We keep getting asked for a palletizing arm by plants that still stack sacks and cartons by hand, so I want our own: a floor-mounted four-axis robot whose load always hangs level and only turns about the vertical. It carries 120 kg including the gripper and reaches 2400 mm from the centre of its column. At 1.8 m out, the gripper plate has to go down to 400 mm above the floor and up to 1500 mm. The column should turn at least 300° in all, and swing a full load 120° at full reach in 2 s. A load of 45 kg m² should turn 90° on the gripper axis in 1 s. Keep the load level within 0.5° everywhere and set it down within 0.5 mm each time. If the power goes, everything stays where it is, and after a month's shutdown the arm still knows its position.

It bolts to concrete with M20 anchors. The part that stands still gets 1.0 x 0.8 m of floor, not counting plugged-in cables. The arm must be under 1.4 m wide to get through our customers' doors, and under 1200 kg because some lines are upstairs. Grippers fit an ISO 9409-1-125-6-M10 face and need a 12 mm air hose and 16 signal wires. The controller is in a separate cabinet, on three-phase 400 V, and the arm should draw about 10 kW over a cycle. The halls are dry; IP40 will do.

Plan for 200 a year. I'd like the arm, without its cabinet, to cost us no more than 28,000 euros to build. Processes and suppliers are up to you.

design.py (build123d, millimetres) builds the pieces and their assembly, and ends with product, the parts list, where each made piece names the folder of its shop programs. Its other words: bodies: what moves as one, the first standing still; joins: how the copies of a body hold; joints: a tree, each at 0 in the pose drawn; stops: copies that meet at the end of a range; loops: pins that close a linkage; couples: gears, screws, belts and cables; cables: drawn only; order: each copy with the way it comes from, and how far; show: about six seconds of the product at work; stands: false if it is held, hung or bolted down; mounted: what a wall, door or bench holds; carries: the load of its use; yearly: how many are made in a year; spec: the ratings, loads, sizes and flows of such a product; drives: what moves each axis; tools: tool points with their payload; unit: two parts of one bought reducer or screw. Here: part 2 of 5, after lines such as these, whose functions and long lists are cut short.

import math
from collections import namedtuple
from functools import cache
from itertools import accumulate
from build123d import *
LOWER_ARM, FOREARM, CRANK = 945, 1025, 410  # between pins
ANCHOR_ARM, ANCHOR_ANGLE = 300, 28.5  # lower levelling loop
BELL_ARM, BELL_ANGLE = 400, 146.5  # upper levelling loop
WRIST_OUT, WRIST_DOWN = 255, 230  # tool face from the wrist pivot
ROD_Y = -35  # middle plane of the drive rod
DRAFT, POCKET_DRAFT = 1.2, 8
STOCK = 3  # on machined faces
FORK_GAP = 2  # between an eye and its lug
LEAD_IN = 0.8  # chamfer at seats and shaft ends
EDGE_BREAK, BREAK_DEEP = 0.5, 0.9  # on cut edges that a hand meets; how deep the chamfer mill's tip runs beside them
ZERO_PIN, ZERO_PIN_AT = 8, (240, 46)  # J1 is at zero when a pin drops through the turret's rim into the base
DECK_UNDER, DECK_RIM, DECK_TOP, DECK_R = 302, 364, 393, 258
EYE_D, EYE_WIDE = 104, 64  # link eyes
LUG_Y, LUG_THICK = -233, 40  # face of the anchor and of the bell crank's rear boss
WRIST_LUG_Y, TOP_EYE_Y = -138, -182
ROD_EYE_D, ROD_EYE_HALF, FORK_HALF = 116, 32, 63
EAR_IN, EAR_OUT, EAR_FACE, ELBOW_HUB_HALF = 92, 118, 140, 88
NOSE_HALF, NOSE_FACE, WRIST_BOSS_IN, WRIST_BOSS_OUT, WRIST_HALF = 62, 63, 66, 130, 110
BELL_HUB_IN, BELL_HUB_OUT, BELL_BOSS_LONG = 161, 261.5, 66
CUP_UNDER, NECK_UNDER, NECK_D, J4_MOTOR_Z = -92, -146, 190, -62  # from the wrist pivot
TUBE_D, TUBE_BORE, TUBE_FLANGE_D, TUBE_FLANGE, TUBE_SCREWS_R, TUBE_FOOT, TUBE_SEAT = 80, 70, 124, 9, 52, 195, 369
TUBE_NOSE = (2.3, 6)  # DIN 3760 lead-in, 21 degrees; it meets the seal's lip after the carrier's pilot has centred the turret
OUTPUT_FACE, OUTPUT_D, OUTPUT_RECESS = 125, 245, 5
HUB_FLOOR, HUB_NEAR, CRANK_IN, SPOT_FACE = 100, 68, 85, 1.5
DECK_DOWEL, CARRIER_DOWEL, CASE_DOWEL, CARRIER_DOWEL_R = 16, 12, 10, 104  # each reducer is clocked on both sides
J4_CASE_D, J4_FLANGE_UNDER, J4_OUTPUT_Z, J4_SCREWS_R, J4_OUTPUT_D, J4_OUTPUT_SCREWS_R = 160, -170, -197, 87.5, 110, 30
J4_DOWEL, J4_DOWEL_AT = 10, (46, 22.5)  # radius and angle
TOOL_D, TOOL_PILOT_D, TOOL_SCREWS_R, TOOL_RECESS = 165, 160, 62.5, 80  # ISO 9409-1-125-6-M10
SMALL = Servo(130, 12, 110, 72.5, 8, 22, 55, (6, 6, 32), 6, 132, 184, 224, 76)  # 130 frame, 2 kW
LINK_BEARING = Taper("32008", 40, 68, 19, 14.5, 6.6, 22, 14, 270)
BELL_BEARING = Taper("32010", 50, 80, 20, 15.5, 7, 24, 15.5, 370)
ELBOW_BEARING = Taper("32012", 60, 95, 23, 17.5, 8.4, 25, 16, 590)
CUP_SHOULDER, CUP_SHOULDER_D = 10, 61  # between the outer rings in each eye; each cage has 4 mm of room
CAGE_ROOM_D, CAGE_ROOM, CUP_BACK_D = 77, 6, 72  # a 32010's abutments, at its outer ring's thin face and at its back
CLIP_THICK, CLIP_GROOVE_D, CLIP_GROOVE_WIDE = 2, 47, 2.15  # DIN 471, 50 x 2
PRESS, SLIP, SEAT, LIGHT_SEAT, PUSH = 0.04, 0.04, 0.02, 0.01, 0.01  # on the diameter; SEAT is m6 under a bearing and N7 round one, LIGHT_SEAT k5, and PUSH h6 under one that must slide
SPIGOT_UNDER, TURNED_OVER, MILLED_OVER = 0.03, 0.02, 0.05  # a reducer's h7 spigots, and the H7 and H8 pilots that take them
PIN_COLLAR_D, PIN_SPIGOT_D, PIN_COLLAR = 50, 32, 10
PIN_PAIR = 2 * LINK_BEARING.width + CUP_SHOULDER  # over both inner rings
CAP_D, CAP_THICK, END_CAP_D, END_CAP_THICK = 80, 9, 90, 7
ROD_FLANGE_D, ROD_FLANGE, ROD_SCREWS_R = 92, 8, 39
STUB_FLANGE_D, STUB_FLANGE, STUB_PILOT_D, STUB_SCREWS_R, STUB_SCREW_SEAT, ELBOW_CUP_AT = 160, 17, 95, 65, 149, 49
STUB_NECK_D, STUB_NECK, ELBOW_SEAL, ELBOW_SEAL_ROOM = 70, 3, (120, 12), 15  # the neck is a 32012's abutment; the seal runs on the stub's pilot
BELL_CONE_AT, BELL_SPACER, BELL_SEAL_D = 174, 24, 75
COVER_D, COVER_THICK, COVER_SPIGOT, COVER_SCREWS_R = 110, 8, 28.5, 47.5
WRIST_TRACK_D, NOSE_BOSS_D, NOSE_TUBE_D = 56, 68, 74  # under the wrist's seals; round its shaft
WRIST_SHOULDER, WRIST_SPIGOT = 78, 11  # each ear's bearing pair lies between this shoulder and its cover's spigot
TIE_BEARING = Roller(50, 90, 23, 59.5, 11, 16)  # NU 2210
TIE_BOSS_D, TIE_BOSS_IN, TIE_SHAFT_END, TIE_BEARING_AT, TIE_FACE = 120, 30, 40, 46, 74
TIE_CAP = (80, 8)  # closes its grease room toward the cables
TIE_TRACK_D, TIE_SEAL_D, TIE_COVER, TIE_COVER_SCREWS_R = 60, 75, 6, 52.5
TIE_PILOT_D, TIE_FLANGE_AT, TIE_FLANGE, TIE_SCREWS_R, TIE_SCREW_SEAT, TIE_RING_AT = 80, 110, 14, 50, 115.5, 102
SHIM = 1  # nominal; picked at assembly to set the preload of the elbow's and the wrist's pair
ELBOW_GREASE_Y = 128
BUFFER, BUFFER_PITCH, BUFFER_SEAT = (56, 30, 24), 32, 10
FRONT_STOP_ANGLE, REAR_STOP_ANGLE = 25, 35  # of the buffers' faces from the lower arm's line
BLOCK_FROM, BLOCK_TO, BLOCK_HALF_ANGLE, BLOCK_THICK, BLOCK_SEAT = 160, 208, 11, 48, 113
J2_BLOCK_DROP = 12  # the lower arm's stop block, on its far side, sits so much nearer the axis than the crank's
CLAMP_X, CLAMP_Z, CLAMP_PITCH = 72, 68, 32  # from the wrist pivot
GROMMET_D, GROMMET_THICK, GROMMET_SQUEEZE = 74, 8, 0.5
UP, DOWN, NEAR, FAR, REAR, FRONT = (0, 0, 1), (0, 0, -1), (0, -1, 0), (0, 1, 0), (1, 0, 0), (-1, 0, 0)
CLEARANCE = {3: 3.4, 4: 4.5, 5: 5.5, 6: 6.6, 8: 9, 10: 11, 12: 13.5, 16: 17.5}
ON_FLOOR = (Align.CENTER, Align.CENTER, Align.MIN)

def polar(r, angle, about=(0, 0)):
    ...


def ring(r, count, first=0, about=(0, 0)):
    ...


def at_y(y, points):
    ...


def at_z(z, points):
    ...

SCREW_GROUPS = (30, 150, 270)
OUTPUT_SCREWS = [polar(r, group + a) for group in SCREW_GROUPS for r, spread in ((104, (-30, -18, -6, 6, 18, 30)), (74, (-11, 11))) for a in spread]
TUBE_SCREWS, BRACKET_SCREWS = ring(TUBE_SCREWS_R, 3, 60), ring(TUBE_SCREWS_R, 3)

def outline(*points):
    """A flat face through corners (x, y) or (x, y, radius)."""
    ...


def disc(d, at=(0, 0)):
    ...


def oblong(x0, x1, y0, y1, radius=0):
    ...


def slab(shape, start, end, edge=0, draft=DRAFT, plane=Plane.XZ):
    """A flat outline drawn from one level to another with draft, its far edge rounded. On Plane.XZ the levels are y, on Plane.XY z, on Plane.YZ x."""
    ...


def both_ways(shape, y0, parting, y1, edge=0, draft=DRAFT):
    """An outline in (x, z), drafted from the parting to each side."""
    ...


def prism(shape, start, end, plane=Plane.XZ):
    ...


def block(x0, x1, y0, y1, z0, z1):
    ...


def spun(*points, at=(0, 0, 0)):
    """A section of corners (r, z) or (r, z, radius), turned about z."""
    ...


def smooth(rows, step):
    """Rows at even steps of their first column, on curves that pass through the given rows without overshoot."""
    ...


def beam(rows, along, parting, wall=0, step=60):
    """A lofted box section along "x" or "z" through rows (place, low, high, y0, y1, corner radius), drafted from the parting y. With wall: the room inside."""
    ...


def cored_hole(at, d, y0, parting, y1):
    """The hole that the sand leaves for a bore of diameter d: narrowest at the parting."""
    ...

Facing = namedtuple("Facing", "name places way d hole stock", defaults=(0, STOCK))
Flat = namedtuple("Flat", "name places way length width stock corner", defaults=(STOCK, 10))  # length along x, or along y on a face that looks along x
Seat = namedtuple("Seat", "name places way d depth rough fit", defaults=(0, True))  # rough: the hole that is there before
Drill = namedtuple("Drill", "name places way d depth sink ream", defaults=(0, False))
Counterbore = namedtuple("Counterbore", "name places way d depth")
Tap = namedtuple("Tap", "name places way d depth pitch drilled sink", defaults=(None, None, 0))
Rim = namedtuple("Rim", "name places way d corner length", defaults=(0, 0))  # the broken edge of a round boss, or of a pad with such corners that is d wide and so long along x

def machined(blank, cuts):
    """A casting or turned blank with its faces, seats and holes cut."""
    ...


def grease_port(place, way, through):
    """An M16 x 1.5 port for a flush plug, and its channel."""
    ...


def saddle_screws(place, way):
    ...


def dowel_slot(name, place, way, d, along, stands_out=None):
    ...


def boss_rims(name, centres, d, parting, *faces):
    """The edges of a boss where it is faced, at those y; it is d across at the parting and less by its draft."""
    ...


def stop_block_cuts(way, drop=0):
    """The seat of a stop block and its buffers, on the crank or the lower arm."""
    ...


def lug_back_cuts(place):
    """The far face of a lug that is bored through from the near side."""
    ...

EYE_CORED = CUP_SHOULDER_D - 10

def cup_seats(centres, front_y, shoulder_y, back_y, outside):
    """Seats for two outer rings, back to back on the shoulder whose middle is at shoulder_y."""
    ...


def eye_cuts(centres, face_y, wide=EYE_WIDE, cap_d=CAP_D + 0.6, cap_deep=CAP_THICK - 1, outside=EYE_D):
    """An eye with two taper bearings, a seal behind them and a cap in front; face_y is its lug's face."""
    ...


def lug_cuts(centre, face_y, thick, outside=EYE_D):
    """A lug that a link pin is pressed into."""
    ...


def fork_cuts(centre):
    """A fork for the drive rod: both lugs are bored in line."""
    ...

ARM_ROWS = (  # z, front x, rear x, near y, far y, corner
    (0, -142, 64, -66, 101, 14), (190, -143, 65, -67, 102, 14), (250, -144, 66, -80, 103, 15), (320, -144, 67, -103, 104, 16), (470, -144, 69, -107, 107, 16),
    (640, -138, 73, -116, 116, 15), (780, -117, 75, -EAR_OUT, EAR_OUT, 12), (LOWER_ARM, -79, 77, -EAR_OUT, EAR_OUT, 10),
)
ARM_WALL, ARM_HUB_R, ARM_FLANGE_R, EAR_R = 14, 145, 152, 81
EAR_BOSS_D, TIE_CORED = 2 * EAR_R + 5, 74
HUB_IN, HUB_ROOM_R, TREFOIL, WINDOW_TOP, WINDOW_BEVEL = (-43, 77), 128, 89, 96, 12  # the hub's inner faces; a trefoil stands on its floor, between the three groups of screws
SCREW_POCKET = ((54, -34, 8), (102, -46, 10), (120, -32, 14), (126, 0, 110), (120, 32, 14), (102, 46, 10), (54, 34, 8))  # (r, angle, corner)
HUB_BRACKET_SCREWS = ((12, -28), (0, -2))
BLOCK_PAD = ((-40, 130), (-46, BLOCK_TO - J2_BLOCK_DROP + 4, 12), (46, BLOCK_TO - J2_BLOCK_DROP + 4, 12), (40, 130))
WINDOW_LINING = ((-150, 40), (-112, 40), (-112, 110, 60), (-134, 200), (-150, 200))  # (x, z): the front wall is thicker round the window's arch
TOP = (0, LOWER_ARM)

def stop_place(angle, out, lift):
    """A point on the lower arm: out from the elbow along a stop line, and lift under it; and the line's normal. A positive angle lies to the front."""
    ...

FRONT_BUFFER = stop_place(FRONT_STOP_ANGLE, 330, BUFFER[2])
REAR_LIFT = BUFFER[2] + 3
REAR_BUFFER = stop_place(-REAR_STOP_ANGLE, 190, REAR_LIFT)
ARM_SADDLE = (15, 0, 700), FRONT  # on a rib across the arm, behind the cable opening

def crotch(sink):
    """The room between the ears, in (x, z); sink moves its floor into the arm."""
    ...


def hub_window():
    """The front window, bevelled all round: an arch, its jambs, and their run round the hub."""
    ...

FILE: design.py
@cache
def lower_arm_outside():
    (x, _, z), _ = stop_place(-REAR_STOP_ANGLE, 190, REAR_LIFT - 2)  # the core trims the rear buffer's pad flat
    along = polar(1, REAR_STOP_ANGLE - 90)
    with BuildPart() as body:
        add(beam(ARM_ROWS, "z", 0))
        add(both_ways(disc(2 * ARM_HUB_R + 4), -HUB_NEAR - STOCK, 0, HUB_FLOOR + 4, 5))
        add(slab(disc(TIE_BOSS_D + 1), -HUB_NEAR, -TIE_FACE - STOCK))
        add(slab(disc(2 * ARM_FLANGE_R), HUB_FLOOR - 16, OUTPUT_FACE + OUTPUT_RECESS + STOCK))
        add(slab(outline(*BLOCK_PAD), HUB_FLOOR - 14, BLOCK_SEAT + STOCK))
        add(both_ways(disc(EAR_BOSS_D, TOP), -EAR_FACE - STOCK, 0, EAR_FACE + STOCK))
        add(both_ways(outline((x - 22 * along[0], z - 22 * along[1]), (x + 22 * along[0], z + 22 * along[1], 4), (60, z - 70), (50, z - 70), (50, z + 18)), -32, 0, 32, 3))
        for side in (-1, 1):  # ribs under the elbow bosses
            rib = outline((side * 110, LOWER_ARM - 190), (side * (EAR_FACE - 3), LOWER_ARM - 70), (side * 110, LOWER_ARM - 70))
            add(slab(rib, -14, 14, 0, 0, Plane.YZ) & slab(oblong(-15, 15, LOWER_ARM - 200, LOWER_ARM - 60), side * 105, side * 150, 0, 4))
    return body.part


@cache
def lower_arm_cores():
    (x, _, z), normal = FRONT_BUFFER
    slope = Plane((x, 0, z), (0, 1, 0), normal)
    with BuildPart() as fork:
        add(both_ways(crotch(0), -EAR_IN, 0, EAR_IN, 12, 0))
        add(prism(oblong(-32, 32, -19, 19, 5), -20, 0, Plane.XY).moved(slope.location), mode=Mode.SUBTRACT)  # the buffer's pad
    with BuildPart() as room:
        add(beam(((60, *ARM_ROWS[0][1:]), *ARM_ROWS[1:-1], (880, -96, 76, -EAR_OUT, EAR_OUT, 10)), "z", 0, ARM_WALL))
        add(prism(crotch(ARM_WALL), -150, 150), mode=Mode.SUBTRACT)
        add(prism(outline(*WINDOW_LINING), -150, 150), mode=Mode.SUBTRACT)
        add(block(0, 18, -150, 150, -14, 14).moved(Location(ARM_SADDLE[0])), mode=Mode.SUBTRACT)
        add(slab(outline(*BLOCK_PAD), HUB_FLOOR, BLOCK_SEAT - 35, 4), mode=Mode.SUBTRACT)  # behind the stop block
        add(prism(outline((-52, 52, 26), (52, 52, 26), (34, 215, 26), (-34, 215, 26)), -40, -5, Plane.XY).moved(slope.location * Location((0, 0, 0), (0, 0, 0 if slope.y_dir.Z > 0 else 180))))  # cable opening
        add(hub_window())
        add(prism(oblong(-10, 190, -190, 10), *HUB_IN))  # the hub is open below
        add(slab(disc(2 * HUB_ROOM_R), HUB_IN[0], TREFOIL, 3, 0))
        add([slab(outline(*[(*polar(r, middle + a), k) for r, a, k in SCREW_POCKET]), TREFOIL - 4, HUB_FLOOR - STOCK, 2, 0) for middle in SCREW_GROUPS])
        add(slab(disc(TIE_BOSS_D), -50, -TIE_BOSS_IN, 5), mode=Mode.SUBTRACT)
        add(prism(disc(TIE_CORED), -110, 0))
        for middle in SCREW_GROUPS:  # windows in the near wall, through which the carrier screws go in
            add(prism(outline(*[(*polar(r, middle + a), k) for r, a, k in ((86, -42, 8), (120, -39, 8), (126, -14, 90), (126, 14, 90), (120, 39, 8), (86, 42, 8), (66, 22, 6), (66, -22, 6))]), -110, -36))
    return [fork.part, room.part]


def lower_arm_cuts():
    outer = OUTPUT_FACE + OUTPUT_RECESS
    cuts = [
        Facing("flange face", [(0, outer, 0)], FAR, 2 * ARM_FLANGE_R + 6, OUTPUT_D - 10),
        Seat("carrier pilot", [(0, outer, 0)], FAR, OUTPUT_D + MILLED_OVER, OUTPUT_RECESS),
        Drill("carrier screws", at_y(OUTPUT_FACE, OUTPUT_SCREWS), FAR, CLEARANCE[12], 30),
        dowel_slot("carrier dowel", (0, OUTPUT_FACE, CARRIER_DOWEL_R), FAR, CARRIER_DOWEL, UP),
        *stop_block_cuts(FAR, J2_BLOCK_DROP),
        Counterbore("carrier screw seats", at_y(HUB_FLOOR - STOCK, OUTPUT_SCREWS), NEAR, 19, SPOT_FACE),
        saddle_screws(*ARM_SADDLE),
        Facing("hub boss face", [(0, -TIE_FACE, 0)], NEAR, TIE_BOSS_D + 8, TIE_CORED - 4),
        Seat("hub bearing seat", [(0, -TIE_FACE, 0)], NEAR, TIE_BEARING.outside - SEAT, TIE_FACE - TIE_BEARING_AT, TIE_CORED - 4),
        Seat("hub cap bore", [(0, -TIE_BEARING_AT, 0)], NEAR, TIE_CAP[0], TIE_BEARING_AT - TIE_BOSS_IN + 0.5, TIE_CORED - 4),
        Tap("hub bracket screws", at_y(TREFOIL, HUB_BRACKET_SCREWS), NEAR, 6, 13),
        Tap("hub cover screws", at_y(-TIE_FACE, ring(TIE_COVER_SCREWS_R, 4, 45)), NEAR, 5, 12),
        *boss_rims("ear", [TOP], EAR_BOSS_D, 0, -EAR_FACE, EAR_FACE),
    ]
    for side, way in ((-1, NEAR), (1, FAR)):
        cuts += [
            Facing("ear face", at_y(side * EAR_FACE, [TOP]), way, 2 * EAR_R + 8),
            Seat("shaft bore", at_y(side * EAR_FACE, [TOP]), way, STUB_PILOT_D, EAR_FACE - EAR_IN + 0.5),
            Tap("shaft screws", at_y(side * EAR_FACE, ring(STUB_SCREWS_R, 6, 30, TOP)), way, 10, 25),
            *grease_port((-EAR_R - 0.2, side * ELBOW_GREASE_Y, LOWER_ARM), FRONT, EAR_R - STUB_PILOT_D / 2 + 2),
        ]
    for place, normal in (FRONT_BUFFER, REAR_BUFFER):
        cuts.append(Tap("buffer screws", [(place[0], y, place[2]) for y in (-BUFFER_PITCH / 2, BUFFER_PITCH / 2)], normal, 6, 14))
    return cuts


@cache
def lower_arm_casting():
    with BuildPart() as casting:
        add(lower_arm_outside())
        add(lower_arm_cores(), mode=Mode.SUBTRACT)
    return casting.part


def make_lower_arm():
    return machined(lower_arm_casting(), lower_arm_cuts())


# ---------------------------------------------------------------- crank: origin on J3
CRANK_PARTING, CRANK_R, CRANK_EYE_D = -92, 153, 120
FORK_NEAR, FORK_FAR = ROD_Y - FORK_HALF, ROD_Y + FORK_HALF
SLOT_NEAR, SLOT_FAR = ROD_Y - ROD_EYE_HALF - FORK_GAP, ROD_Y + ROD_EYE_HALF + FORK_GAP
CRANK_ARM = ((30, -148), (CRANK + 12, -57), (CRANK + 12, 57), (345, 68, 30), (262, 28, 30), (190, 105, 30), (30, 148))  # the notch passes the lower arm
CRANK_SLOT = ((CRANK - 50, -110), (CRANK - 76, 28, 60), (CRANK - 170, 130), (CRANK + 110, 130), (CRANK + 110, -110))


@cache
def crank_outside():
    with BuildPart() as body:
        add(both_ways(disc(2 * CRANK_R), -OUTPUT_FACE - OUTPUT_RECESS - STOCK, CRANK_PARTING, -CRANK_IN, 2))
        arm = both_ways(outline(*CRANK_ARM), -OUTPUT_FACE - 20, CRANK_PARTING, FORK_FAR + 20)
        plan = outline((0, -OUTPUT_FACE), (180, -OUTPUT_FACE, 150), (320, FORK_NEAR + 1, 150), (500, FORK_NEAR + 1), (500, FORK_FAR - 1), (325, FORK_FAR - 1, 40), (245, -CRANK_IN - 1, 50), (0, -CRANK_IN - 1))
        add(arm & prism(plan, -200, 200, Plane.XY))
        add(both_ways(disc(CRANK_EYE_D, (CRANK, 0)), FORK_NEAR - STOCK, CRANK_PARTING, FORK_FAR, 3))
        add(both_ways(outline((-122, 88), (-52, BLOCK_TO - 4, 12), (0, BLOCK_TO + 6, 150), (52, BLOCK_TO - 4, 12), (122, 88)), 1 - BLOCK_SEAT, CRANK_PARTING, 34 - BLOCK_SEAT, 2))
        add(slab(outline((-34, 140), (-44, BLOCK_TO - 3, 6), (44, BLOCK_TO - 3, 6), (34, 140)), CRANK_PARTING, -BLOCK_SEAT - STOCK))  # under the stop block
        add(slab(outline((172, -88, 14), (262, -67, 14), (262, 0, 14), (172, 88, 14)), -OUTPUT_FACE - 1, -104, 4, POCKET_DRAFT), mode=Mode.SUBTRACT)
    return body.part


@cache
def crank_cores():
    return [prism(outline(*CRANK_SLOT), SLOT_NEAR, SLOT_FAR)]


def crank_cuts():
    outer = OUTPUT_FACE + OUTPUT_RECESS
    return [
        Facing("disc face", [(0, -outer, 0)], NEAR, 2 * CRANK_R + 6, OUTPUT_D - 10),
        Seat("carrier pilot", [(0, -outer, 0)], NEAR, OUTPUT_D + MILLED_OVER, OUTPUT_RECESS),
        Seat("shaft recess", [(0, -OUTPUT_FACE, 0)], NEAR, TIE_BOSS_D + 1, OUTPUT_FACE - TIE_FLANGE_AT, 0, False),
        Seat("shaft bore", [(0, -TIE_FLANGE_AT, 0)], NEAR, TIE_PILOT_D, TIE_FLANGE_AT - CRANK_IN + 0.5),
        Tap("shaft screws", at_y(-TIE_FLANGE_AT, ring(TIE_SCREWS_R, 8, 22.5)), NEAR, 8, 17, None, 19.5),
        Tap("carrier screws", at_y(-OUTPUT_FACE, OUTPUT_SCREWS), NEAR, 12, 29, None, 33),
        dowel_slot("carrier dowel", (0, -OUTPUT_FACE, CARRIER_DOWEL_R), NEAR, CARRIER_DOWEL, UP),
        *stop_block_cuts(NEAR),
        *fork_cuts((CRANK, 0)),
    ]


@cache
def crank_casting():
    with BuildPart() as casting:
        add(crank_outside())
        add(crank_cores(), mode=Mode.SUBTRACT)
    return casting.part


def make_crank():
    return machined(crank_casting(), crank_cuts())


# ---------------------------------------------------------------- forearm: origin on the elbow
FOREARM_PARTING, FOREARM_WALL = -10, 10
FOREARM_ROWS = (  # x, underside, top, near y, far y, corner
    (-FOREARM, -50, 50, -NOSE_HALF + 1, NOSE_HALF - 1, 10), (-930, -48, 60, -NOSE_HALF + 1, NOSE_HALF - 1, 11), (-640, -20, 112, -NOSE_HALF + 1, NOSE_HALF - 1, 13),
    (-400, 1, 158, -NOSE_HALF + 1, NOSE_HALF - 1, 14), (-330, 4, 168, -NOSE_HALF, NOSE_HALF, 14), (-140, 5, 181, -82, 82, 14), (40, 5, 192, -84, 82, 14),
    (130, 6, 184, -86, 72, 14), (230, 6, 155, -92, 48, 13), (300, 2, 122, FORK_NEAR + 2, FORK_FAR + 4, 12), (CRANK, -30, 64, FORK_NEAR + 1, FORK_FAR - 1, 10),
)
FOREARM_RECESS = ((-938, -29, 19), (-289, 22, 53), (-289, 162, 53), (-938, 43, 19))
FOREARM_LINING = (4, 4, 4, 4, 7, 0, 0, 0, 0, 0)  # row by row, the wall is thicker behind the recess
FOREARM_SLOT = ((-510, 55), 120, 54, 7)  # middle, length, height, slope
NOSE_D, ELBOW_HUB_D, TAIL_D, CHANNEL_HALF = 106, 164, 136, 36
NOSE = (-FOREARM, 0)
WRIST_ZERO = 72  # behind the wrist pivot a pin goes through housing and forearm when the flange stands square to the forearm
CLAMP_SCREWS = [(CLAMP_X - FOREARM, y, CLAMP_Z) for y in (-CLAMP_PITCH / 2, CLAMP_PITCH / 2)]
SHELF_OUT, SHELF_ANGLE = 40, 70  # the cables lie on a shelf behind the wrist shaft's tube


def on_shelf(out, along):
    return polar(along, SHELF_ANGLE - 90, polar(out, SHELF_ANGLE, NOSE))


NOSE_SADDLE = at_y(0, [on_shelf(SHELF_OUT, 20), polar(1, SHELF_ANGLE)])


@cache
def forearm_outside():
    p = FOREARM_PARTING
    with BuildPart() as body:
        add(beam(FOREARM_ROWS, "x", p, step=48))
        add(both_ways(disc(NOSE_D, NOSE), -NOSE_HALF, p, NOSE_HALF, 6))
        add(both_ways(disc(NOSE_BOSS_D, NOSE), -NOSE_FACE - STOCK, p, NOSE_FACE + STOCK))
        add(both_ways(disc(ELBOW_HUB_D), -ELBOW_HUB_HALF - STOCK, p, ELBOW_HUB_HALF + STOCK))
        add(both_ways(outline((-135, 30), (-100, 8, 30), (-72, -30), (72, -30), (100, 8, 30), (135, 30)), -79, p, 68, 4))
        add(both_ways(disc(TAIL_D, (CRANK, 0)), FORK_NEAR - STOCK, p, FORK_FAR, 3))
        add(both_ways(outline((270, 30), (315, 2, 50), (366, -48), (CRANK, 0), (380, 40)), FORK_NEAR + 3, p, FORK_FAR - 3, 4))
        for side in (-1, 1):
            add(slab(outline(*FOREARM_RECESS), side * (NOSE_HALF + 5), side * (NOSE_HALF - 6), 0, 40), mode=Mode.SUBTRACT)
        add(prism(oblong(CLAMP_X - FOREARM - 14, CLAMP_X - FOREARM + 16, -30, 30, 6), 44, CLAMP_Z, Plane.XY))
    return body.part


def forearm_openings():
    """The slot through both sides, the channel between the hubs, the open nose, the fork, and the wrist shaft's bore."""
    (x, z), length, height, slope = FOREARM_SLOT
    nose = outline((-FOREARM - 90, -20), (-FOREARM + 30, -20), (CLAMP_X - FOREARM - 16, 10), (CLAMP_X - FOREARM - 16, 110), (-FOREARM - 90, 110))
    fork = outline((CRANK - 40, 130), (CRANK - 68, 20, 66), (CRANK - 76, -10, 40), (CRANK - 190, -30), (CRANK - 190, -120), (CRANK + 120, -120), (CRANK + 120, 130))
    return [
        prism(oblong(-length / 2, length / 2, -height / 2, height / 2, height / 2 - 0.1).rotate(Axis.Z, slope).moved(Location((x, z))), -110, 110),
        prism(oblong(-100, 100, -130, 50, 20), -CHANNEL_HALF, CHANNEL_HALF), prism(nose, -CHANNEL_HALF, CHANNEL_HALF), prism(fork, SLOT_NEAR, SLOT_FAR),
        prism(disc(BELL_BEARING.bore - 2 * STOCK, NOSE), -100, 100),
    ]


@cache
def forearm_cores():
    *openings, fork, wrist_bore = forearm_openings()
    rows = [(x, low, high, y0 + more, y1 - more, corner) for (x, low, high, y0, y1, corner), more in zip(FOREARM_ROWS, FOREARM_LINING)]
    shelf = outline(*[on_shelf(out, along) for out, along in ((SHELF_OUT, -6), (SHELF_OUT, 32), (22, 32), (22, -6))])
    with BuildPart() as room:
        add(beam(rows, "x", FOREARM_PARTING, FOREARM_WALL) & block(20 - FOREARM, 255, -200, 200, -200, 300))
        add(prism(outline((236, 22, 8), (314, 18, 8), (328, 90, 8), (236, 134, 8)), -78, 14))
        add(openings)
        hubs = [prism(disc(ELBOW_HUB_D - 30), side * (CHANNEL_HALF + 1), side * ELBOW_HUB_HALF) for side in (-1, 1)]
        add([*hubs, prism(disc(NOSE_TUBE_D, NOSE), -NOSE_HALF, NOSE_HALF), prism(shelf, -NOSE_HALF, NOSE_HALF)], mode=Mode.SUBTRACT)
    return [room.part, fork, wrist_bore]


def forearm_cuts():
    cored, seal_floor = BELL_BEARING.bore - 8, ELBOW_HUB_HALF - ELBOW_SEAL_ROOM
    cuts = [Facing("nose face", at_y(side * NOSE_FACE, [NOSE]), way, NOSE_BOSS_D + 4, cored) for side, way in ((-1, NEAR), (1, FAR))]
    cuts += [Seat("wrist shaft bore", at_y(-NOSE_FACE, [NOSE]), NEAR, BELL_BEARING.bore + TURNED_OVER, 2 * NOSE_FACE + 0.5, cored)]
    cuts += [Drill("zeroing hole", [(WRIST_ZERO - FOREARM, 1 - NOSE_HALF, 0)], NEAR, ZERO_PIN, FOREARM_WALL + FOREARM_LINING[0] + 1)]
    for side, way in ((-1, NEAR), (1, FAR)):
        cuts += [
            Facing("hub face", [(0, side * ELBOW_HUB_HALF, 0)], way, ELBOW_HUB_D + 2, ELBOW_BEARING.outside - 10),
            Seat("seal bore", [(0, side * ELBOW_HUB_HALF, 0)], way, ELBOW_SEAL[0], ELBOW_SEAL_ROOM),
            Seat("bearing seat", [(0, side * seal_floor, 0)], way, ELBOW_BEARING.outside - SEAT, seal_floor - ELBOW_CUP_AT),
            Seat("bearing relief", [(0, side * ELBOW_CUP_AT, 0)], way, ELBOW_BEARING.outside - 11, 3, 0, False),
        ]
    return [*cuts, *fork_cuts((CRANK, 0)), Tap("clamp screws", CLAMP_SCREWS, UP, 6, 12), saddle_screws(*NOSE_SADDLE)]


@cache
def forearm_casting():
    with BuildPart() as casting:
        add(forearm_outside())
        add(forearm_cores(), mode=Mode.SUBTRACT)
    return casting.part


def make_forearm():
    return machined(forearm_casting(), forearm_cuts())

# ---------------------------------------------------------------- the three links: I-sections with pockets on both sides
def bowed(out, radius):
    """The disc of that radius whose edge stands out from the middle of an upright link."""
    return disc(2 * radius, (out - radius, LOWER_ARM / 2))


def bowed_outline(outer, inner, eye, blend):
    with BuildSketch() as shape:
        add(bowed(*outer))
        add(bowed(*inner), mode=Mode.SUBTRACT)
        add(oblong(-10, 300, 0, LOWER_ARM), mode=Mode.INTERSECT)
        with Locations((0, 0), TOP):
            Circle(eye / 2 - 1)
        fillet([v for v in shape.vertices() if 1 < v.Y < LOWER_ARM - 1], blend)
    return shape.face()


def bowed_pockets(outer, inner, flange, spans):
    with BuildSketch() as shape:
        for z0, z1 in spans:
            add(oblong(-10, 300, z0, z1))
        add(bowed(outer[0] - flange, outer[1] - flange), mode=Mode.INTERSECT)
        add(bowed(inner[0] + flange, inner[1] + flange), mode=Mode.SUBTRACT)
        fillet(shape.vertices(), 9)
    return shape.faces()


def link_body(shape, pockets, middle, half, pocket_deep):
    with BuildPart() as body:
        add(both_ways(shape, middle - half, middle, middle + half, 4))
        for side in (-1, 1):
            add([slab(pocket, middle + side * (half + 0.2), middle + side * (half - pocket_deep), 3, POCKET_DRAFT) for pocket in pockets], mode=Mode.SUBTRACT)
    return body.part


LEVEL_PARTING, TOP_PARTING = -262, -162
LEVEL_OUTER, LEVEL_INNER, LEVEL_POCKETS = (154, 1080), (101, 1000), ((72, 297), (332, 613), (648, 873))  # (bow, radius); z0, z1
ROD_OUTER, ROD_INNER, ROD_POCKETS = (138, 1230), (64, 1400), ((86, 318), (352, 593), (627, 859))
TOP_HALF, TOP_POCKETS = 26, [(-79 - k * 226.5 - 187.5, -79 - k * 226.5) for k in range(4)]
EYE_BACK_Y = LUG_Y - FORK_GAP
LEVEL_EYE_D, ROD_BOSS_D, TOP_EYE_D = EYE_D + 1, ROD_EYE_D + 1, EYE_D - 1  # at the parting


@cache
def levelling_link_casting():
    with BuildPart() as body:
        add(link_body(bowed_outline(LEVEL_OUTER, LEVEL_INNER, EYE_D, 70), bowed_pockets(LEVEL_OUTER, LEVEL_INNER, 10, LEVEL_POCKETS), LEVEL_PARTING, 17, 12))
        for centre in ((0, 0), TOP):
            add(both_ways(disc(LEVEL_EYE_D, centre), EYE_BACK_Y - EYE_WIDE - STOCK, LEVEL_PARTING, EYE_BACK_Y + STOCK))
            add(cored_hole(centre, CUP_SHOULDER_D, EYE_BACK_Y - EYE_WIDE - STOCK, LEVEL_PARTING, EYE_BACK_Y + STOCK), mode=Mode.SUBTRACT)
    return body.part


def levelling_link_cuts():
    middle = LUG_Y - PIN_COLLAR - PIN_PAIR / 2
    return [
        *eye_cuts([(0, 0), TOP], LUG_Y),
        *boss_rims("eye", [(0, 0), TOP], LEVEL_EYE_D, LEVEL_PARTING, EYE_BACK_Y - EYE_WIDE, EYE_BACK_Y),
        *[cut for z in (0, LOWER_ARM) for cut in grease_port((-EYE_D / 2 - 0.4, middle, z), FRONT, 24)],
    ]


def make_levelling_link():
    return machined(levelling_link_casting(), levelling_link_cuts())


@cache
def drive_rod_casting():
    with BuildPart() as body:
        add(link_body(bowed_outline(ROD_OUTER, ROD_INNER, ROD_EYE_D, 50), bowed_pockets(ROD_OUTER, ROD_INNER, 11, ROD_POCKETS), ROD_Y, 22, 15))
        for centre in ((0, 0), TOP):
            add(both_ways(disc(ROD_BOSS_D, centre), ROD_Y - ROD_EYE_HALF - STOCK, ROD_Y, ROD_Y + ROD_EYE_HALF + STOCK))
            add(cored_hole(centre, CUP_SHOULDER_D, ROD_Y - ROD_EYE_HALF - STOCK, ROD_Y, ROD_Y + ROD_EYE_HALF + STOCK), mode=Mode.SUBTRACT)
    return body.part


def drive_rod_cuts():
    eyes, front, back = [(0, 0), TOP], ROD_Y - ROD_EYE_HALF, ROD_Y + ROD_EYE_HALF
    return [Facing("eye face", at_y(front, eyes), NEAR, ROD_EYE_D + 4, EYE_CORED), *cup_seats(eyes, front, ROD_Y, back, ROD_EYE_D), *boss_rims("eye", eyes, ROD_BOSS_D, ROD_Y, front, back)]


def make_drive_rod():
    return machined(drive_rod_casting(), drive_rod_cuts())


@cache
def top_link_casting():
    """Origin on the bell crank's front pin."""
    with BuildSketch() as shape:
        add(oblong(-FOREARM, 0, -TOP_HALF, TOP_HALF))
        with Locations((0, 0), NOSE):
            Circle(EYE_D / 2 - 2)
        fillet([v for v in shape.vertices() if abs(abs(v.Y) - TOP_HALF) < 0.01], 110)
    back = WRIST_LUG_Y - FORK_GAP
    with BuildPart() as body:
        add(link_body(shape.face(), [oblong(x0, x1, -17, 17, 9) for x0, x1 in TOP_POCKETS], TOP_PARTING, 16, 11))
        add(both_ways(disc(TOP_EYE_D), TOP_EYE_Y - STOCK, TOP_PARTING, TOP_EYE_Y + LUG_THICK + STOCK))
        add(both_ways(disc(TOP_EYE_D, NOSE), back - EYE_WIDE - STOCK, TOP_PARTING, back + STOCK))
        add(cored_hole(NOSE, CUP_SHOULDER_D, back - EYE_WIDE - STOCK, TOP_PARTING, back + STOCK), mode=Mode.SUBTRACT)
    return body.part


def top_link_cuts():
    back = WRIST_LUG_Y - FORK_GAP
    return [
        *lug_cuts((0, 0), TOP_EYE_Y, LUG_THICK), *lug_back_cuts((0, TOP_EYE_Y + LUG_THICK, 0)), *eye_cuts([NOSE], WRIST_LUG_Y),
        *boss_rims("lug", [(0, 0)], TOP_EYE_D, TOP_PARTING, TOP_EYE_Y, TOP_EYE_Y + LUG_THICK),
        *boss_rims("eye", [NOSE], TOP_EYE_D, TOP_PARTING, back - EYE_WIDE, back),
    ]


def make_top_link():
    return machined(top_link_casting(), top_link_cuts())


# ---------------------------------------------------------------- bell crank: origin on the elbow
BELL_PARTING, BELL_BACK, BELL_REAR_BACK = -194, TOP_EYE_Y - FORK_GAP, -168
BELL_FRONT_EYE, BELL_REAR_EYE = polar(BELL_ARM, BELL_ANGLE), polar(ANCHOR_ARM, ANCHOR_ANGLE)
BELL_HUB_D, BELL_EYE_D, BELL_LUG_D = COVER_D + 3, EYE_D + 4, EYE_D + 1  # at the parting
BELL_OUTLINE = ((-318, 266), (-30, 128, 520), (250, 190), (262, 100), (120, 112, 150), (42, 0), (-42, -10), (-80, 52, 120), (-345, 178))
BELL_RELIEF = ((-400, BELL_BACK - 1), (0, BELL_BACK - 1), (110, BELL_REAR_BACK), (-400, BELL_REAR_BACK))  # (x, y): the top link passes behind the front arm
BELL_POCKETS = (  # floor y, outline
    (-216, ((-272, 232, 6), (-172, 187, 6), (-172, 107, 6), (-292, 165, 6))),
    (-206, ((-160, 182, 6), (-85, 158, 400), (-7, 147, 6), (-7, 62, 6), (-48, 44, 6), (-85, 68, 60), (-160, 102, 6))),
    (-201, ((5, 146, 6), (118, 152, 6), (118, 106, 6), (86, 84, 60), (52, 42, 6), (5, 62, 6))),
    (-199, ((130, 154, 6), (206, 169, 6), (206, 116, 6), (130, 111, 6))),
)


@cache
def bell_crank_casting():
    front_face = BELL_BACK - BELL_BOSS_LONG - STOCK
    with BuildPart() as web:
        add(both_ways(outline(*BELL_OUTLINE), -250, BELL_PARTING, BELL_REAR_BACK - 1))
        add(prism(outline(*BELL_RELIEF), -100, 320, Plane.XY), mode=Mode.SUBTRACT)
        add(prism(outline((-400, -248), (320, -204), (320, -300), (-400, -300)), -100, 320, Plane.XY), mode=Mode.SUBTRACT)  # the face leans back toward the rear eye
        fillet(web.faces().filter_by(lambda f: f.geom_type == GeomType.PLANE and f.normal_at().Y < -0.9)[0].edges(), 3)
        for floor, shape in BELL_POCKETS:
            add(slab(outline(*shape), -246, floor, 3, 2), mode=Mode.SUBTRACT)
        for _, shape in BELL_POCKETS[:2]:  # the rear arm, which the levelling link twists, is solid on its back
            add(slab(outline(*shape), BELL_BACK, BELL_BACK - 6, 2, POCKET_DRAFT), mode=Mode.SUBTRACT)
    with BuildPart() as body:
        add(web.part)
        add(both_ways(disc(BELL_HUB_D), -BELL_HUB_OUT - STOCK, BELL_PARTING, STOCK - BELL_HUB_IN))
        add(both_ways(disc(BELL_EYE_D, BELL_FRONT_EYE), front_face, BELL_PARTING, BELL_BACK + STOCK))
        add(both_ways(disc(BELL_LUG_D, BELL_REAR_EYE), LUG_Y - STOCK, BELL_PARTING, BELL_REAR_BACK + STOCK))
        add(cored_hole((0, 0), BELL_SEAL_D, -BELL_HUB_OUT - STOCK, BELL_PARTING, STOCK - BELL_HUB_IN), mode=Mode.SUBTRACT)
        add(cored_hole(BELL_FRONT_EYE, CUP_SHOULDER_D, front_face, BELL_PARTING, BELL_BACK + STOCK), mode=Mode.SUBTRACT)
    return body.part


def bell_crank_cuts():
    shoulder = BELL_CONE_AT + BELL_BEARING.width - BELL_BEARING.cup
    return [
        Facing("hub face", [(0, -BELL_HUB_OUT, 0)], NEAR, COVER_D + 8, BELL_SEAL_D - 14),
        Seat("bearing bore", [(0, -BELL_HUB_OUT, 0)], NEAR, BELL_BEARING.outside, BELL_HUB_OUT - shoulder, BELL_SEAL_D - 14),
        Seat("cage room", [(0, -shoulder, 0)], NEAR, CAGE_ROOM_D, CAGE_ROOM, BELL_SEAL_D - 14, False),
        Tap("cover screws", at_y(-BELL_HUB_OUT, ring(COVER_SCREWS_R, 4, 45)), NEAR, 5, 14),
        *eye_cuts([BELL_FRONT_EYE], TOP_EYE_Y, BELL_BOSS_LONG, END_CAP_D, END_CAP_THICK, BELL_EYE_D),
        *lug_cuts(BELL_REAR_EYE, LUG_Y, BELL_REAR_BACK - LUG_Y),
        *lug_back_cuts(*at_y(BELL_REAR_BACK, [BELL_REAR_EYE])),
        Facing("back of hub", [(0, -BELL_HUB_IN, 0)], FAR, COVER_D + 8, BELL_SEAL_D - 14),
        Seat("seal bore", [(0, -BELL_HUB_IN, 0)], FAR, BELL_SEAL_D, shoulder - CAGE_ROOM - BELL_HUB_IN + 0.5, BELL_SEAL_D - 14),
        *boss_rims("hub", [(0, 0)], BELL_HUB_D, BELL_PARTING, -BELL_HUB_OUT, -BELL_HUB_IN),
        *boss_rims("eye", [BELL_FRONT_EYE], BELL_EYE_D, BELL_PARTING, BELL_BACK - BELL_BOSS_LONG, BELL_BACK),
        *boss_rims("lug", [BELL_REAR_EYE], BELL_LUG_D, BELL_PARTING, LUG_Y, BELL_REAR_BACK),
    ]


def make_bell_crank():
    return machined(bell_crank_casting(), bell_crank_cuts())


# ---------------------------------------------------------------- wrist housing: origin on the wrist pivot, parted at y = 0
WRIST_WALL, WRIST_BOSS_D, WRIST_BLEND = 14, 116, 9
WRIST_LUG = polar(BELL_ARM, BELL_ANGLE)
WRIST_ROWS = ((-110, 0, 109.5), (0, 0, 109.5), (70, 0, 100), (130, 4, 76), (190, 14, 44), (240, 20, 30))  # z, lean of the near wall, its front corner
WRIST_SIDE = ((-400, CUP_UNDER), (-160, CUP_UNDER, 160), (0, -52), (0, 54), (-150, 52, 290), (-284, 200), (-400, 200))
WRIST_WINDOW = ((-230, -7, 6), (-66, -7, 7), (-170, 32, 150), (-230, 92, 9))
WRIST_SCOOP = ((-74, 260), (-74, 130, 90), (-20, 36, 90), (60, -8, 200), (160, -12), (160, 260))  # (y, z): the cup is open to the far side
WRIST_FLOOR_END, WRIST_FLOOR_ROUND = -112, 30  # the cup's floor runs round into a ledge along each ear
WRIST_LEDGE = ((-128, -72), (0, -40), (0, -120))  # (x, z): its top rises with the ear's underside, into the boss
SOCKET_SCREWS = [(x, -52) for x in (-252, -222)]


def wrist_walls(wall):
    wires = []
    for z, lean, corner in smooth(WRIST_ROWS, 25):
        front, half = -WRIST_OUT - WRIST_HALF + wall, WRIST_HALF - wall
        section = outline((front, -half - lean, corner - wall), (60 + wall, -half - lean), (60 + wall, half), (front, half, WRIST_HALF - 0.5 - wall))
        wires.append(section.moved(Location((0, 0, z))).outer_wire())
    return Solid.make_loft(wires)


@cache
def wrist_housing_outside():
    with BuildPart() as body:
        add(wrist_walls(0) & both_ways(outline(*WRIST_SIDE), -150, 0, 150))
        add(both_ways(disc(WRIST_BOSS_D + 4), -WRIST_BOSS_OUT - STOCK, 0, WRIST_BOSS_OUT + STOCK))
        fillet([edge for edge in body.edges(Select.NEW) if abs(edge.center().Y) > WRIST_HALF - 1], WRIST_BLEND)
        add(both_ways(oblong(40, 84, -22, 22, 6), -WRIST_HALF + 8, 0, 10, 2))  # zeroing lug
        add(spun((0, NECK_UNDER - STOCK), (NECK_D / 2 + 1, NECK_UNDER - STOCK), (NECK_D / 2 + 1, CUP_UNDER + 10), (0, CUP_UNDER + 10), at=(-WRIST_OUT, 0, 0)))
        add(slab(disc(EYE_D, WRIST_LUG), WRIST_LUG_Y + LUG_THICK, WRIST_LUG_Y - STOCK))
        add(slab(outline((-242, -48), (-222, -70), (-112, -70), (-92, -48), (-112, -26), (-222, -26)), -WRIST_HALF - 1, -WRIST_HALF + 2, 0, 20), mode=Mode.SUBTRACT)  # field for the axis mark
    return body.part


@cache
def wrist_housing_cores():
    with BuildPart() as room:
        add(wrist_walls(WRIST_WALL) & prism(outline((-400, J4_MOTOR_Z + STOCK), (-168, J4_MOTOR_Z + STOCK), (-150, -72), *WRIST_LEDGE, (100, -120), (100, 235), (-400, 235)), -150, 150))
        add(prism(oblong(WRIST_FLOOR_END, 110, -WRIST_BOSS_IN, WRIST_BOSS_IN, WRIST_FLOOR_ROUND), -120, -40, Plane.XY))
        add(prism(outline(*WRIST_SCOOP), -420, -62, Plane.YZ))
        add(block(-70, 110, -WRIST_BOSS_IN, WRIST_BOSS_IN, -90, 90))
        add(prism(outline(*WRIST_WINDOW), -150, -60))
        add(prism(outline((-170, -12), (-40, 50), (-40, -30), (-170, -30)), WRIST_HALF - WRIST_WALL - 1, 170), mode=Mode.SUBTRACT)
        for side in (-1, 1):
            add(prism(disc(WRIST_BOSS_D + 1), side * WRIST_BOSS_IN, side * 170), mode=Mode.SUBTRACT)
        add(prism(disc(EYE_D + 1, WRIST_LUG), WRIST_LUG_Y + LUG_THICK, -170), mode=Mode.SUBTRACT)
        add(block(40, 90, -150, -WRIST_BOSS_IN, -26, 26), mode=Mode.SUBTRACT)
        add(spun((0, NECK_UNDER - 40), (70, NECK_UNDER - 40), (70, CUP_UNDER - 6, 8), (50, CUP_UNDER + 8), (50, 0), (0, 0), at=(-WRIST_OUT, 0, 0)))
    return [room.part]


def wrist_housing_cuts():
    axis = (-WRIST_OUT, 0)
    cuts = [
        Facing("reducer face", at_z(NECK_UNDER, [axis]), DOWN, NECK_D + 8, 136),
        Rim("edge of reducer face", at_z(NECK_UNDER, [axis]), DOWN, NECK_D + 2),
        Seat("reducer pilot", at_z(NECK_UNDER, [axis]), DOWN, J4_CASE_D, 22, 136),
        Tap("reducer screws", at_z(NECK_UNDER, ring(J4_SCREWS_R, 16, 11.25, axis)), DOWN, 8, 20),
        Facing("motor seat", at_z(J4_MOTOR_Z, [axis]), UP, 172, 96),
        Seat("motor pilot", at_z(J4_MOTOR_Z, [axis]), UP, SMALL.pilot, 8, 96),
        Tap("motor screws", at_z(J4_MOTOR_Z, ring(SMALL.bolt_r, 4, 45, axis)), UP, 8, 17),
        *lug_cuts(WRIST_LUG, WRIST_LUG_Y, LUG_THICK),
        *boss_rims("lug", [WRIST_LUG], EYE_D, WRIST_LUG_Y + LUG_THICK, WRIST_LUG_Y),
        *boss_rims("boss", [(0, 0)], WRIST_BOSS_D + 4, 0, -WRIST_BOSS_OUT, WRIST_BOSS_OUT),
        Drill("zeroing hole", [(WRIST_ZERO, 8 - WRIST_HALF, 0)], NEAR, ZERO_PIN, WRIST_HALF - WRIST_BOSS_IN - 7),
        Tap("socket plate screws", at_y(WRIST_HALF, SOCKET_SCREWS), FAR, 6, 11, None, 14),
    ]
    for side, way in ((-1, NEAR), (1, FAR)):
        boss = [(0, side * WRIST_BOSS_OUT, 0)]
        cuts += [
            Facing("boss face", boss, way, WRIST_BOSS_D + 6, BELL_BEARING.outside - 10),
            Seat("bearing bore", boss, way, BELL_BEARING.outside, WRIST_BOSS_OUT - WRIST_SHOULDER),
            Seat("seal bore", [(0, side * WRIST_SHOULDER, 0)], way, CUP_BACK_D, WRIST_SHOULDER - WRIST_BOSS_IN + 0.5),
            Tap("cover screws", at_y(side * WRIST_BOSS_OUT, ring(COVER_SCREWS_R, 4, 45)), way, 5, 14),
            *grease_port((-WRIST_OUT, side * (NECK_D / 2 + 1), -115), way, 30),
        ]
    return cuts


@cache
def wrist_housing_casting():
    with BuildPart() as casting:
        add(wrist_housing_outside())
        add(wrist_housing_cores(), mode=Mode.SUBTRACT)
    return casting.part


def make_wrist_housing():
    return machined(wrist_housing_casting(), wrist_housing_cuts())


# ---------------------------------------------------------------- turned pieces: steps (diameter, from z, to z), bottom to top
Turned = namedtuple("Turned", "outer inner grooves cuts lead nose relief", defaults=((), (), (), LEAD_IN, None, None))  # nose: depth and length of a long lead-in at the bottom; relief: a groove in the bore
O_RING_ROOT, O_RING_WIDE = 75.4, 4  # for a 75 x 3 O-ring in a bore of 80
CENTRE = lambda z: [(0, 0, z)]


def stepped(steps, sign, lead=LEAD_IN):
    """Corners (r, z) along a row of steps. sign: 1 for a shaft, with a lead-in on each edge that stands out; -1 for a bore, with one at each mouth."""
    points = []
    for k, (d, z0, z1) in enumerate(steps):
        rises = [(sign > 0) * (d - steps[j][0]) / 2 if 0 <= j < len(steps) else 2 * LEAD_IN for j in (k - 1, k + 1)]
        low, high = (min(lead, rise / 2, (z1 - z0) / 3) if rise > SEAT else 0 for rise in rises)
        points += [(d / 2 - sign * low, z0), (d / 2, z0 + low)] if low else [(d / 2, z0)]
        points += [(d / 2, z1 - high), (d / 2 - sign * high, z1)] if high else [(d / 2, z1)]
    return points


def outer_line(piece):
    """Corners (r, z) of a turned piece's outside."""
    line, (d, bottom, _) = stepped(piece.outer, 1, piece.lead), piece.outer[0]
    if piece.nose:
        line[:2] = [(d / 2 - piece.nose[0], bottom), (d / 2, bottom + piece.nose[1])]
    return line


def bore_line(piece):
    """Corners (r, z) of a turned piece's bore; a blind end is square."""
    line, (_, bottom, _), (_, _, top) = stepped(piece.inner, -1, piece.lead), piece.outer[0], piece.outer[-1]
    if line[0][1] > bottom:
        line[:2] = [(line[1][0], line[0][1])]
    if line[-1][1] < top:
        line[-2:] = [(line[-2][0], line[-1][1])]
    return line


def turned(piece):
    """Revolves the steps, then cuts bore, grooves and holes."""
    with BuildPart() as blank:
        for line, mode in ((outer_line(piece), Mode.ADD), *([(bore_line(piece), Mode.SUBTRACT)] if piece.inner else [])):
            with BuildSketch(Plane.XZ) as section:
                Polygon((0, line[0][1]), *line, (0, line[-1][1]), align=None)
            revolve(section.sketch, Axis.Z, mode=mode)
        for root, z0, z1 in piece.grooves:
            with BuildSketch(Plane.XZ) as section:
                Polygon((root / 2, z0), (root / 2 + 4, z0), (root / 2 + 4, z1), (root / 2, z1), align=None)
            revolve(section.sketch, Axis.Z, mode=Mode.SUBTRACT)
        if piece.relief:
            d, z0, z1 = piece.relief
            with Locations((0, 0, z0)):
                Cylinder(d / 2, z1 - z0, align=ON_FLOOR, mode=Mode.SUBTRACT)
    return machined(blank.part, piece.cuts) if piece.cuts else blank.part


PIN_END, PIN_BACK = PIN_COLLAR + PIN_PAIR - 0.4, 4 - LUG_THICK  # short of the bearings and the lug, so that the screws clamp
LINK_PIN = Turned(
    ((PIN_SPIGOT_D + PRESS, PIN_BACK, 0), (PIN_COLLAR_D, 0, PIN_COLLAR), (LINK_BEARING.bore + SEAT, PIN_COLLAR, PIN_END)),
    cuts=(Tap("back screw", CENTRE(PIN_BACK), DOWN, 12, 27), Tap("cap screw", CENTRE(PIN_END), UP, 8, 21)),
)
LINK_CAP = Turned(((PIN_COLLAR_D, 0, 1), (CAP_D, 1, CAP_THICK)), (), ((O_RING_ROOT, 2.5, 2.5 + O_RING_WIDE),), (Drill("screw", CENTRE(CAP_THICK), UP, CLEARANCE[8], CAP_THICK + 1, 17.9),))
WASHER_THICK = 7
CLAMP_WASHER = Turned(((PIN_COLLAR_D, 0, WASHER_THICK),), cuts=(Drill("screw", CENTRE(WASHER_THICK), UP, CLEARANCE[8], WASHER_THICK + 1, 17.9),))
PIN_WASHER_THICK = 8
PIN_WASHER = Turned(((44, 0, PIN_WASHER_THICK),), ((CLEARANCE[12], 0, PIN_WASHER_THICK),))
# The end screw clamps both inner rings on this spacer, which is ground to each eye's measured pair for 0.02 of preload. Its rim keeps it centred in the eye until the pin comes.
SPACER_D, SPACER_RIM, SPACER_PLAY = 47, 1.5, 0.8
SPACER_STEP = (CUP_SHOULDER - SPACER_RIM) / 2
CONE_SPACER = Turned(
    ((SPACER_D, 0, SPACER_STEP), (CUP_SHOULDER_D - SPACER_PLAY, SPACER_STEP, SPACER_STEP + SPACER_RIM), (SPACER_D, SPACER_STEP + SPACER_RIM, CUP_SHOULDER)),
    ((LINK_BEARING.bore + 0.2, 0, CUP_SHOULDER),), lead=0.5,
)
ROD_PIN = Turned(
    ((LINK_BEARING.bore + SEAT, -50, PIN_PAIR / 2), (PIN_COLLAR_D - SLIP, PIN_PAIR / 2, FORK_HALF), (ROD_FLANGE_D, FORK_HALF, FORK_HALF + ROD_FLANGE)),
    cuts=(
        Tap("bush screw", CENTRE(-50), DOWN, 10, 22),
        Drill("flange screws", at_z(FORK_HALF + ROD_FLANGE, ring(ROD_SCREWS_R, 4)), UP, CLEARANCE[6], ROD_FLANGE + 1),
        Tap("jacking holes", at_z(FORK_HALF + ROD_FLANGE, ring(ROD_SCREWS_R, 2, 45)), UP, 6, ROD_FLANGE + 2),
    ),
)
ROD_BUSH = Turned(((PIN_COLLAR_D - SLIP, -FORK_HALF, -PIN_PAIR / 2),), ((LINK_BEARING.bore + SEAT + SLIP, -52, -PIN_PAIR / 2),), cuts=(Drill("screw", CENTRE(-FORK_HALF), DOWN, CLEARANCE[10], 12, 22.4),))
# Each stub's inner ring is pressed on at the bench, n6, and passes through the ear and the seal with it: the pilot is wider than the rollers
# The stubs are pushed home, and the gap under each flange gives its shim; this is in halves, so that it is changed with stub, bearing and seal in place.
STUB_TOP, STUB_HEAD_ROOM = EAR_FACE + SHIM + STUB_FLANGE, 17.5
STUB_SHOULDER = ELBOW_CUP_AT + ELBOW_BEARING.width
STUB_STEPS = (
    (ELBOW_BEARING.bore + PRESS, ELBOW_CUP_AT, STUB_SHOULDER), (STUB_NECK_D, STUB_SHOULDER, STUB_SHOULDER + STUB_NECK),
    (STUB_PILOT_D - SLIP, STUB_SHOULDER + STUB_NECK, EAR_FACE + SHIM), (STUB_FLANGE_D, EAR_FACE + SHIM, STUB_TOP),
)
STUB_GROOVE = (STUB_PILOT_D - 4, ELBOW_GREASE_Y - 2.5, ELBOW_GREASE_Y + 2.5)  # takes grease from the ear's port to the holes that lead behind the bearing
STUB_CUTS = (
    Drill("flange screws", at_z(STUB_TOP, ring(STUB_SCREWS_R, 6, 30)), UP, CLEARANCE[10], STUB_FLANGE + 1, STUB_HEAD_ROOM + 2 * EDGE_BREAK),
    Counterbore("screw heads", at_z(STUB_TOP, ring(STUB_SCREWS_R, 6, 30)), UP, STUB_HEAD_ROOM, STUB_TOP - STUB_SCREW_SEAT),
    Tap("jacking holes", at_z(STUB_TOP, ring(STUB_SCREWS_R, 2, 60)), UP, 8, STUB_FLANGE + 3),
    Drill("grease way", CENTRE(ELBOW_CUP_AT), DOWN, 10, ELBOW_GREASE_Y - ELBOW_CUP_AT + 3, 12),
    Drill("cross hole", [(STUB_GROOVE[0] / 2, 0, ELBOW_GREASE_Y)], REAR, 4, STUB_GROOVE[0] / 2 - 2),
)
BELL_NUT_AT = BELL_CONE_AT + 2 * BELL_BEARING.width + BELL_SPACER
BELL_THREAD = (BELL_BEARING.bore, 1.5, BELL_NUT_AT + 1, BELL_NUT_AT + 16)  # M50 x 1.5 for a KM10 nut: diameter, pitch, from, to
TAB_SLOT, TAB_SLOT_FLOOR = 7, 21  # for the inner tab of an MB10 washer, DIN 5406
FAR_ELBOW_SHAFT = Turned(STUB_STEPS, (), (STUB_GROOVE,), STUB_CUTS)
NEAR_ELBOW_SHAFT = Turned(
    (*STUB_STEPS, (60, STUB_TOP, BELL_CONE_AT), (BELL_BEARING.bore + SEAT, BELL_CONE_AT, BELL_NUT_AT), (BELL_THREAD[0], BELL_NUT_AT, BELL_THREAD[3])), (), (STUB_GROOVE, (47.6, BELL_NUT_AT - 3, BELL_NUT_AT + 1)),
    (*STUB_CUTS, Flat("tab slot", [(0, TAB_SLOT_FLOOR + 5, BELL_NUT_AT - 1)], UP, TAB_SLOT, 10, BELL_THREAD[3] - BELL_NUT_AT + 1, TAB_SLOT / 2 - 1)),
)
# The shoulder shaft goes in through the crank, with its inner ring on, and its screws draw it home
TIE_TOP, TIE_SHOULDER = TIE_FLANGE_AT + TIE_FLANGE, TIE_BEARING_AT + TIE_BEARING.width
SHOULDER_SHAFT = Turned(
    ((TIE_BEARING.bore + SEAT, TIE_SHAFT_END, TIE_SHOULDER), (TIE_TRACK_D, TIE_SHOULDER, CRANK_IN), (TIE_PILOT_D + SEAT, CRANK_IN, TIE_FLANGE_AT), (TIE_BOSS_D, TIE_FLANGE_AT, TIE_TOP)), (),
    ((CLIP_GROOVE_D, TIE_BEARING_AT - CLIP_GROOVE_WIDE, TIE_BEARING_AT), (O_RING_ROOT, TIE_RING_AT - O_RING_WIDE / 2, TIE_RING_AT + O_RING_WIDE / 2)),
    (
        Drill("flange screws", at_z(TIE_TOP, ring(TIE_SCREWS_R, 8, 22.5)), UP, CLEARANCE[8], TIE_FLANGE + 1),
        Counterbore("screw heads", at_z(TIE_TOP, ring(TIE_SCREWS_R, 8, 22.5)), UP, 14, TIE_TOP - TIE_SCREW_SEAT),
        Tap("jacking holes", at_z(TIE_TOP, ring(TIE_SCREWS_R, 2)), UP, 8, TIE_FLANGE + 3),
    ),
)
TIE_COVER_AT = TIE_FACE + 0.5  # short of the boss, so that it clamps the outer ring
TIE_COVER_TOP = TIE_COVER_AT + TIE_COVER
SHOULDER_COVER = Turned(
    ((TIE_BEARING.outside - SEAT - SLIP, TIE_SHOULDER, TIE_COVER_AT), (TIE_BOSS_D, TIE_COVER_AT, TIE_COVER_TOP)), ((TIE_SEAL_D, TIE_SHOULDER, TIE_COVER_TOP),), (),
    (Drill("screws", at_z(TIE_COVER_TOP, ring(TIE_COVER_SCREWS_R, 4, 45)), UP, CLEARANCE[5], TIE_COVER + 1, 11.2),), lead=0.5,
)
BEARING_SPACER = Turned(((BELL_BEARING.outside - 0.1, 0, BELL_SPACER),), ((CUP_BACK_D, 0, BELL_SPACER),))
COVER_RING_AT, TAB_ROOM = -4, 14  # the bell crank's cover is wide as far as the tab washer's tabs reach, and 5 beyond


def pivot_cover(spigot, bore):
    groove = (O_RING_ROOT, COVER_RING_AT - O_RING_WIDE / 2, COVER_RING_AT + O_RING_WIDE / 2)
    screws = Drill("screws", at_z(COVER_THICK, ring(COVER_SCREWS_R, 4, 45)), UP, CLEARANCE[5], COVER_THICK + 1)
    return Turned(((BELL_BEARING.outside - SLIP, -spigot, 0), (COVER_D, 0, COVER_THICK)), bore, (groove,), (screws,), lead=0.3)


PIVOT_COVER = pivot_cover(COVER_SPIGOT, ((CAGE_ROOM_D, -COVER_SPIGOT, TAB_ROOM - COVER_SPIGOT), (73, TAB_ROOM - COVER_SPIGOT, -9), (66, -9, 0)))
WRIST_COVER = pivot_cover(WRIST_SPIGOT, ((CUP_BACK_D, -WRIST_SPIGOT, -7), (66, -7, 0)))
# Each ear of the wrist has its own pair of taper bearings, face to face. The shim under its cover preloads it against the ear's shoulder, so no thrust reaches the fork.
# The shaft slides in up to its collar. Its end screws clamp the inner rings, and the forearm's nose between the collar and a sleeve; the seals run on these two.
WRIST_CUP_AT = WRIST_SHOULDER + 2 * BELL_BEARING.width
WRIST_SHAFT_END, SHAFT_WASHER_THICK = WRIST_CUP_AT - 0.4, 8
WRIST_SHAFT = Turned(
    ((BELL_BEARING.bore - PUSH, -WRIST_SHAFT_END, NOSE_FACE), (WRIST_TRACK_D, NOSE_FACE, WRIST_SHOULDER), (BELL_BEARING.bore + LIGHT_SEAT, WRIST_SHOULDER, WRIST_SHAFT_END)),
    cuts=tuple(Tap("end screw", CENTRE(way[2] * WRIST_SHAFT_END), way, 10, 25) for way in (DOWN, UP)),
)
WRIST_SLEEVE = Turned(((WRIST_TRACK_D, NOSE_FACE, WRIST_SHOULDER),), ((BELL_BEARING.bore + SLIP, NOSE_FACE, WRIST_SHOULDER),))
SHAFT_WASHER = Turned(((56, 0, SHAFT_WASHER_THICK),), cuts=(Drill("screw", CENTRE(SHAFT_WASHER_THICK), UP, CLEARANCE[10], SHAFT_WASHER_THICK + 1, 22.4),))
TUBE_TOP, TUBE_RING_Z, GROMMET_SEAT = DECK_TOP - 0.5, TUBE_SEAT + 9, DECK_TOP - GROMMET_THICK + GROMMET_SQUEEZE
CABLE_TUBE = Turned(
    ((TUBE_D - SLIP, TUBE_FOOT, TUBE_SEAT - TUBE_FLANGE), (TUBE_FLANGE_D, TUBE_SEAT - TUBE_FLANGE, TUBE_SEAT), (TUBE_D - SLIP, TUBE_SEAT, TUBE_TOP)),
    ((TUBE_BORE, TUBE_FOOT, GROMMET_SEAT), (GROMMET_D, GROMMET_SEAT, TUBE_TOP)), ((O_RING_ROOT, TUBE_RING_Z - 2, TUBE_RING_Z + 2),),
    (Drill("screws", at_z(TUBE_SEAT - TUBE_FLANGE, TUBE_SCREWS), DOWN, CLEARANCE[6], TUBE_FLANGE + 1, 13.4),), nose=TUBE_NOSE,
)
TOOL_THICK, TOOL_RECESS_DEEP = WRIST_DOWN + J4_OUTPUT_Z, 20
INDEX_ANGLE, INDEX_Z = 168.75, 26
TOOL_FLANGE = Turned(
    ((TOOL_PILOT_D, 0, 15), (TOOL_D, 15, TOOL_THICK + 4)), ((TOOL_RECESS, 0, TOOL_RECESS_DEEP), (30, TOOL_RECESS_DEEP, TOOL_THICK), (J4_OUTPUT_D + SLIP, TOOL_THICK, TOOL_THICK + 4)), (),
    (
        Drill("carrier screws", at_z(TOOL_RECESS_DEEP, ring(J4_OUTPUT_SCREWS_R, 8)), DOWN, CLEARANCE[10], TOOL_THICK - TOOL_RECESS_DEEP + 1),
        Tap("tool screws", at_z(0, ring(TOOL_SCREWS_R, 6, 30)), DOWN, 10, 20, sink=10 + 2 * EDGE_BREAK),
        Drill("tool dowel", at_z(0, ring(TOOL_SCREWS_R, 1, 180)), DOWN, 10, 14, 10 + 2 * EDGE_BREAK, True),
        dowel_slot("carrier dowel", (*polar(*J4_DOWEL_AT), TOOL_THICK), UP, J4_DOWEL, (*polar(1, J4_DOWEL_AT[1]), 0)),
        Tap("index screw", [(*polar(TOOL_D / 2, INDEX_ANGLE), INDEX_Z)], (*polar(1, INDEX_ANGLE), 0), 6, 12),
    ),
)
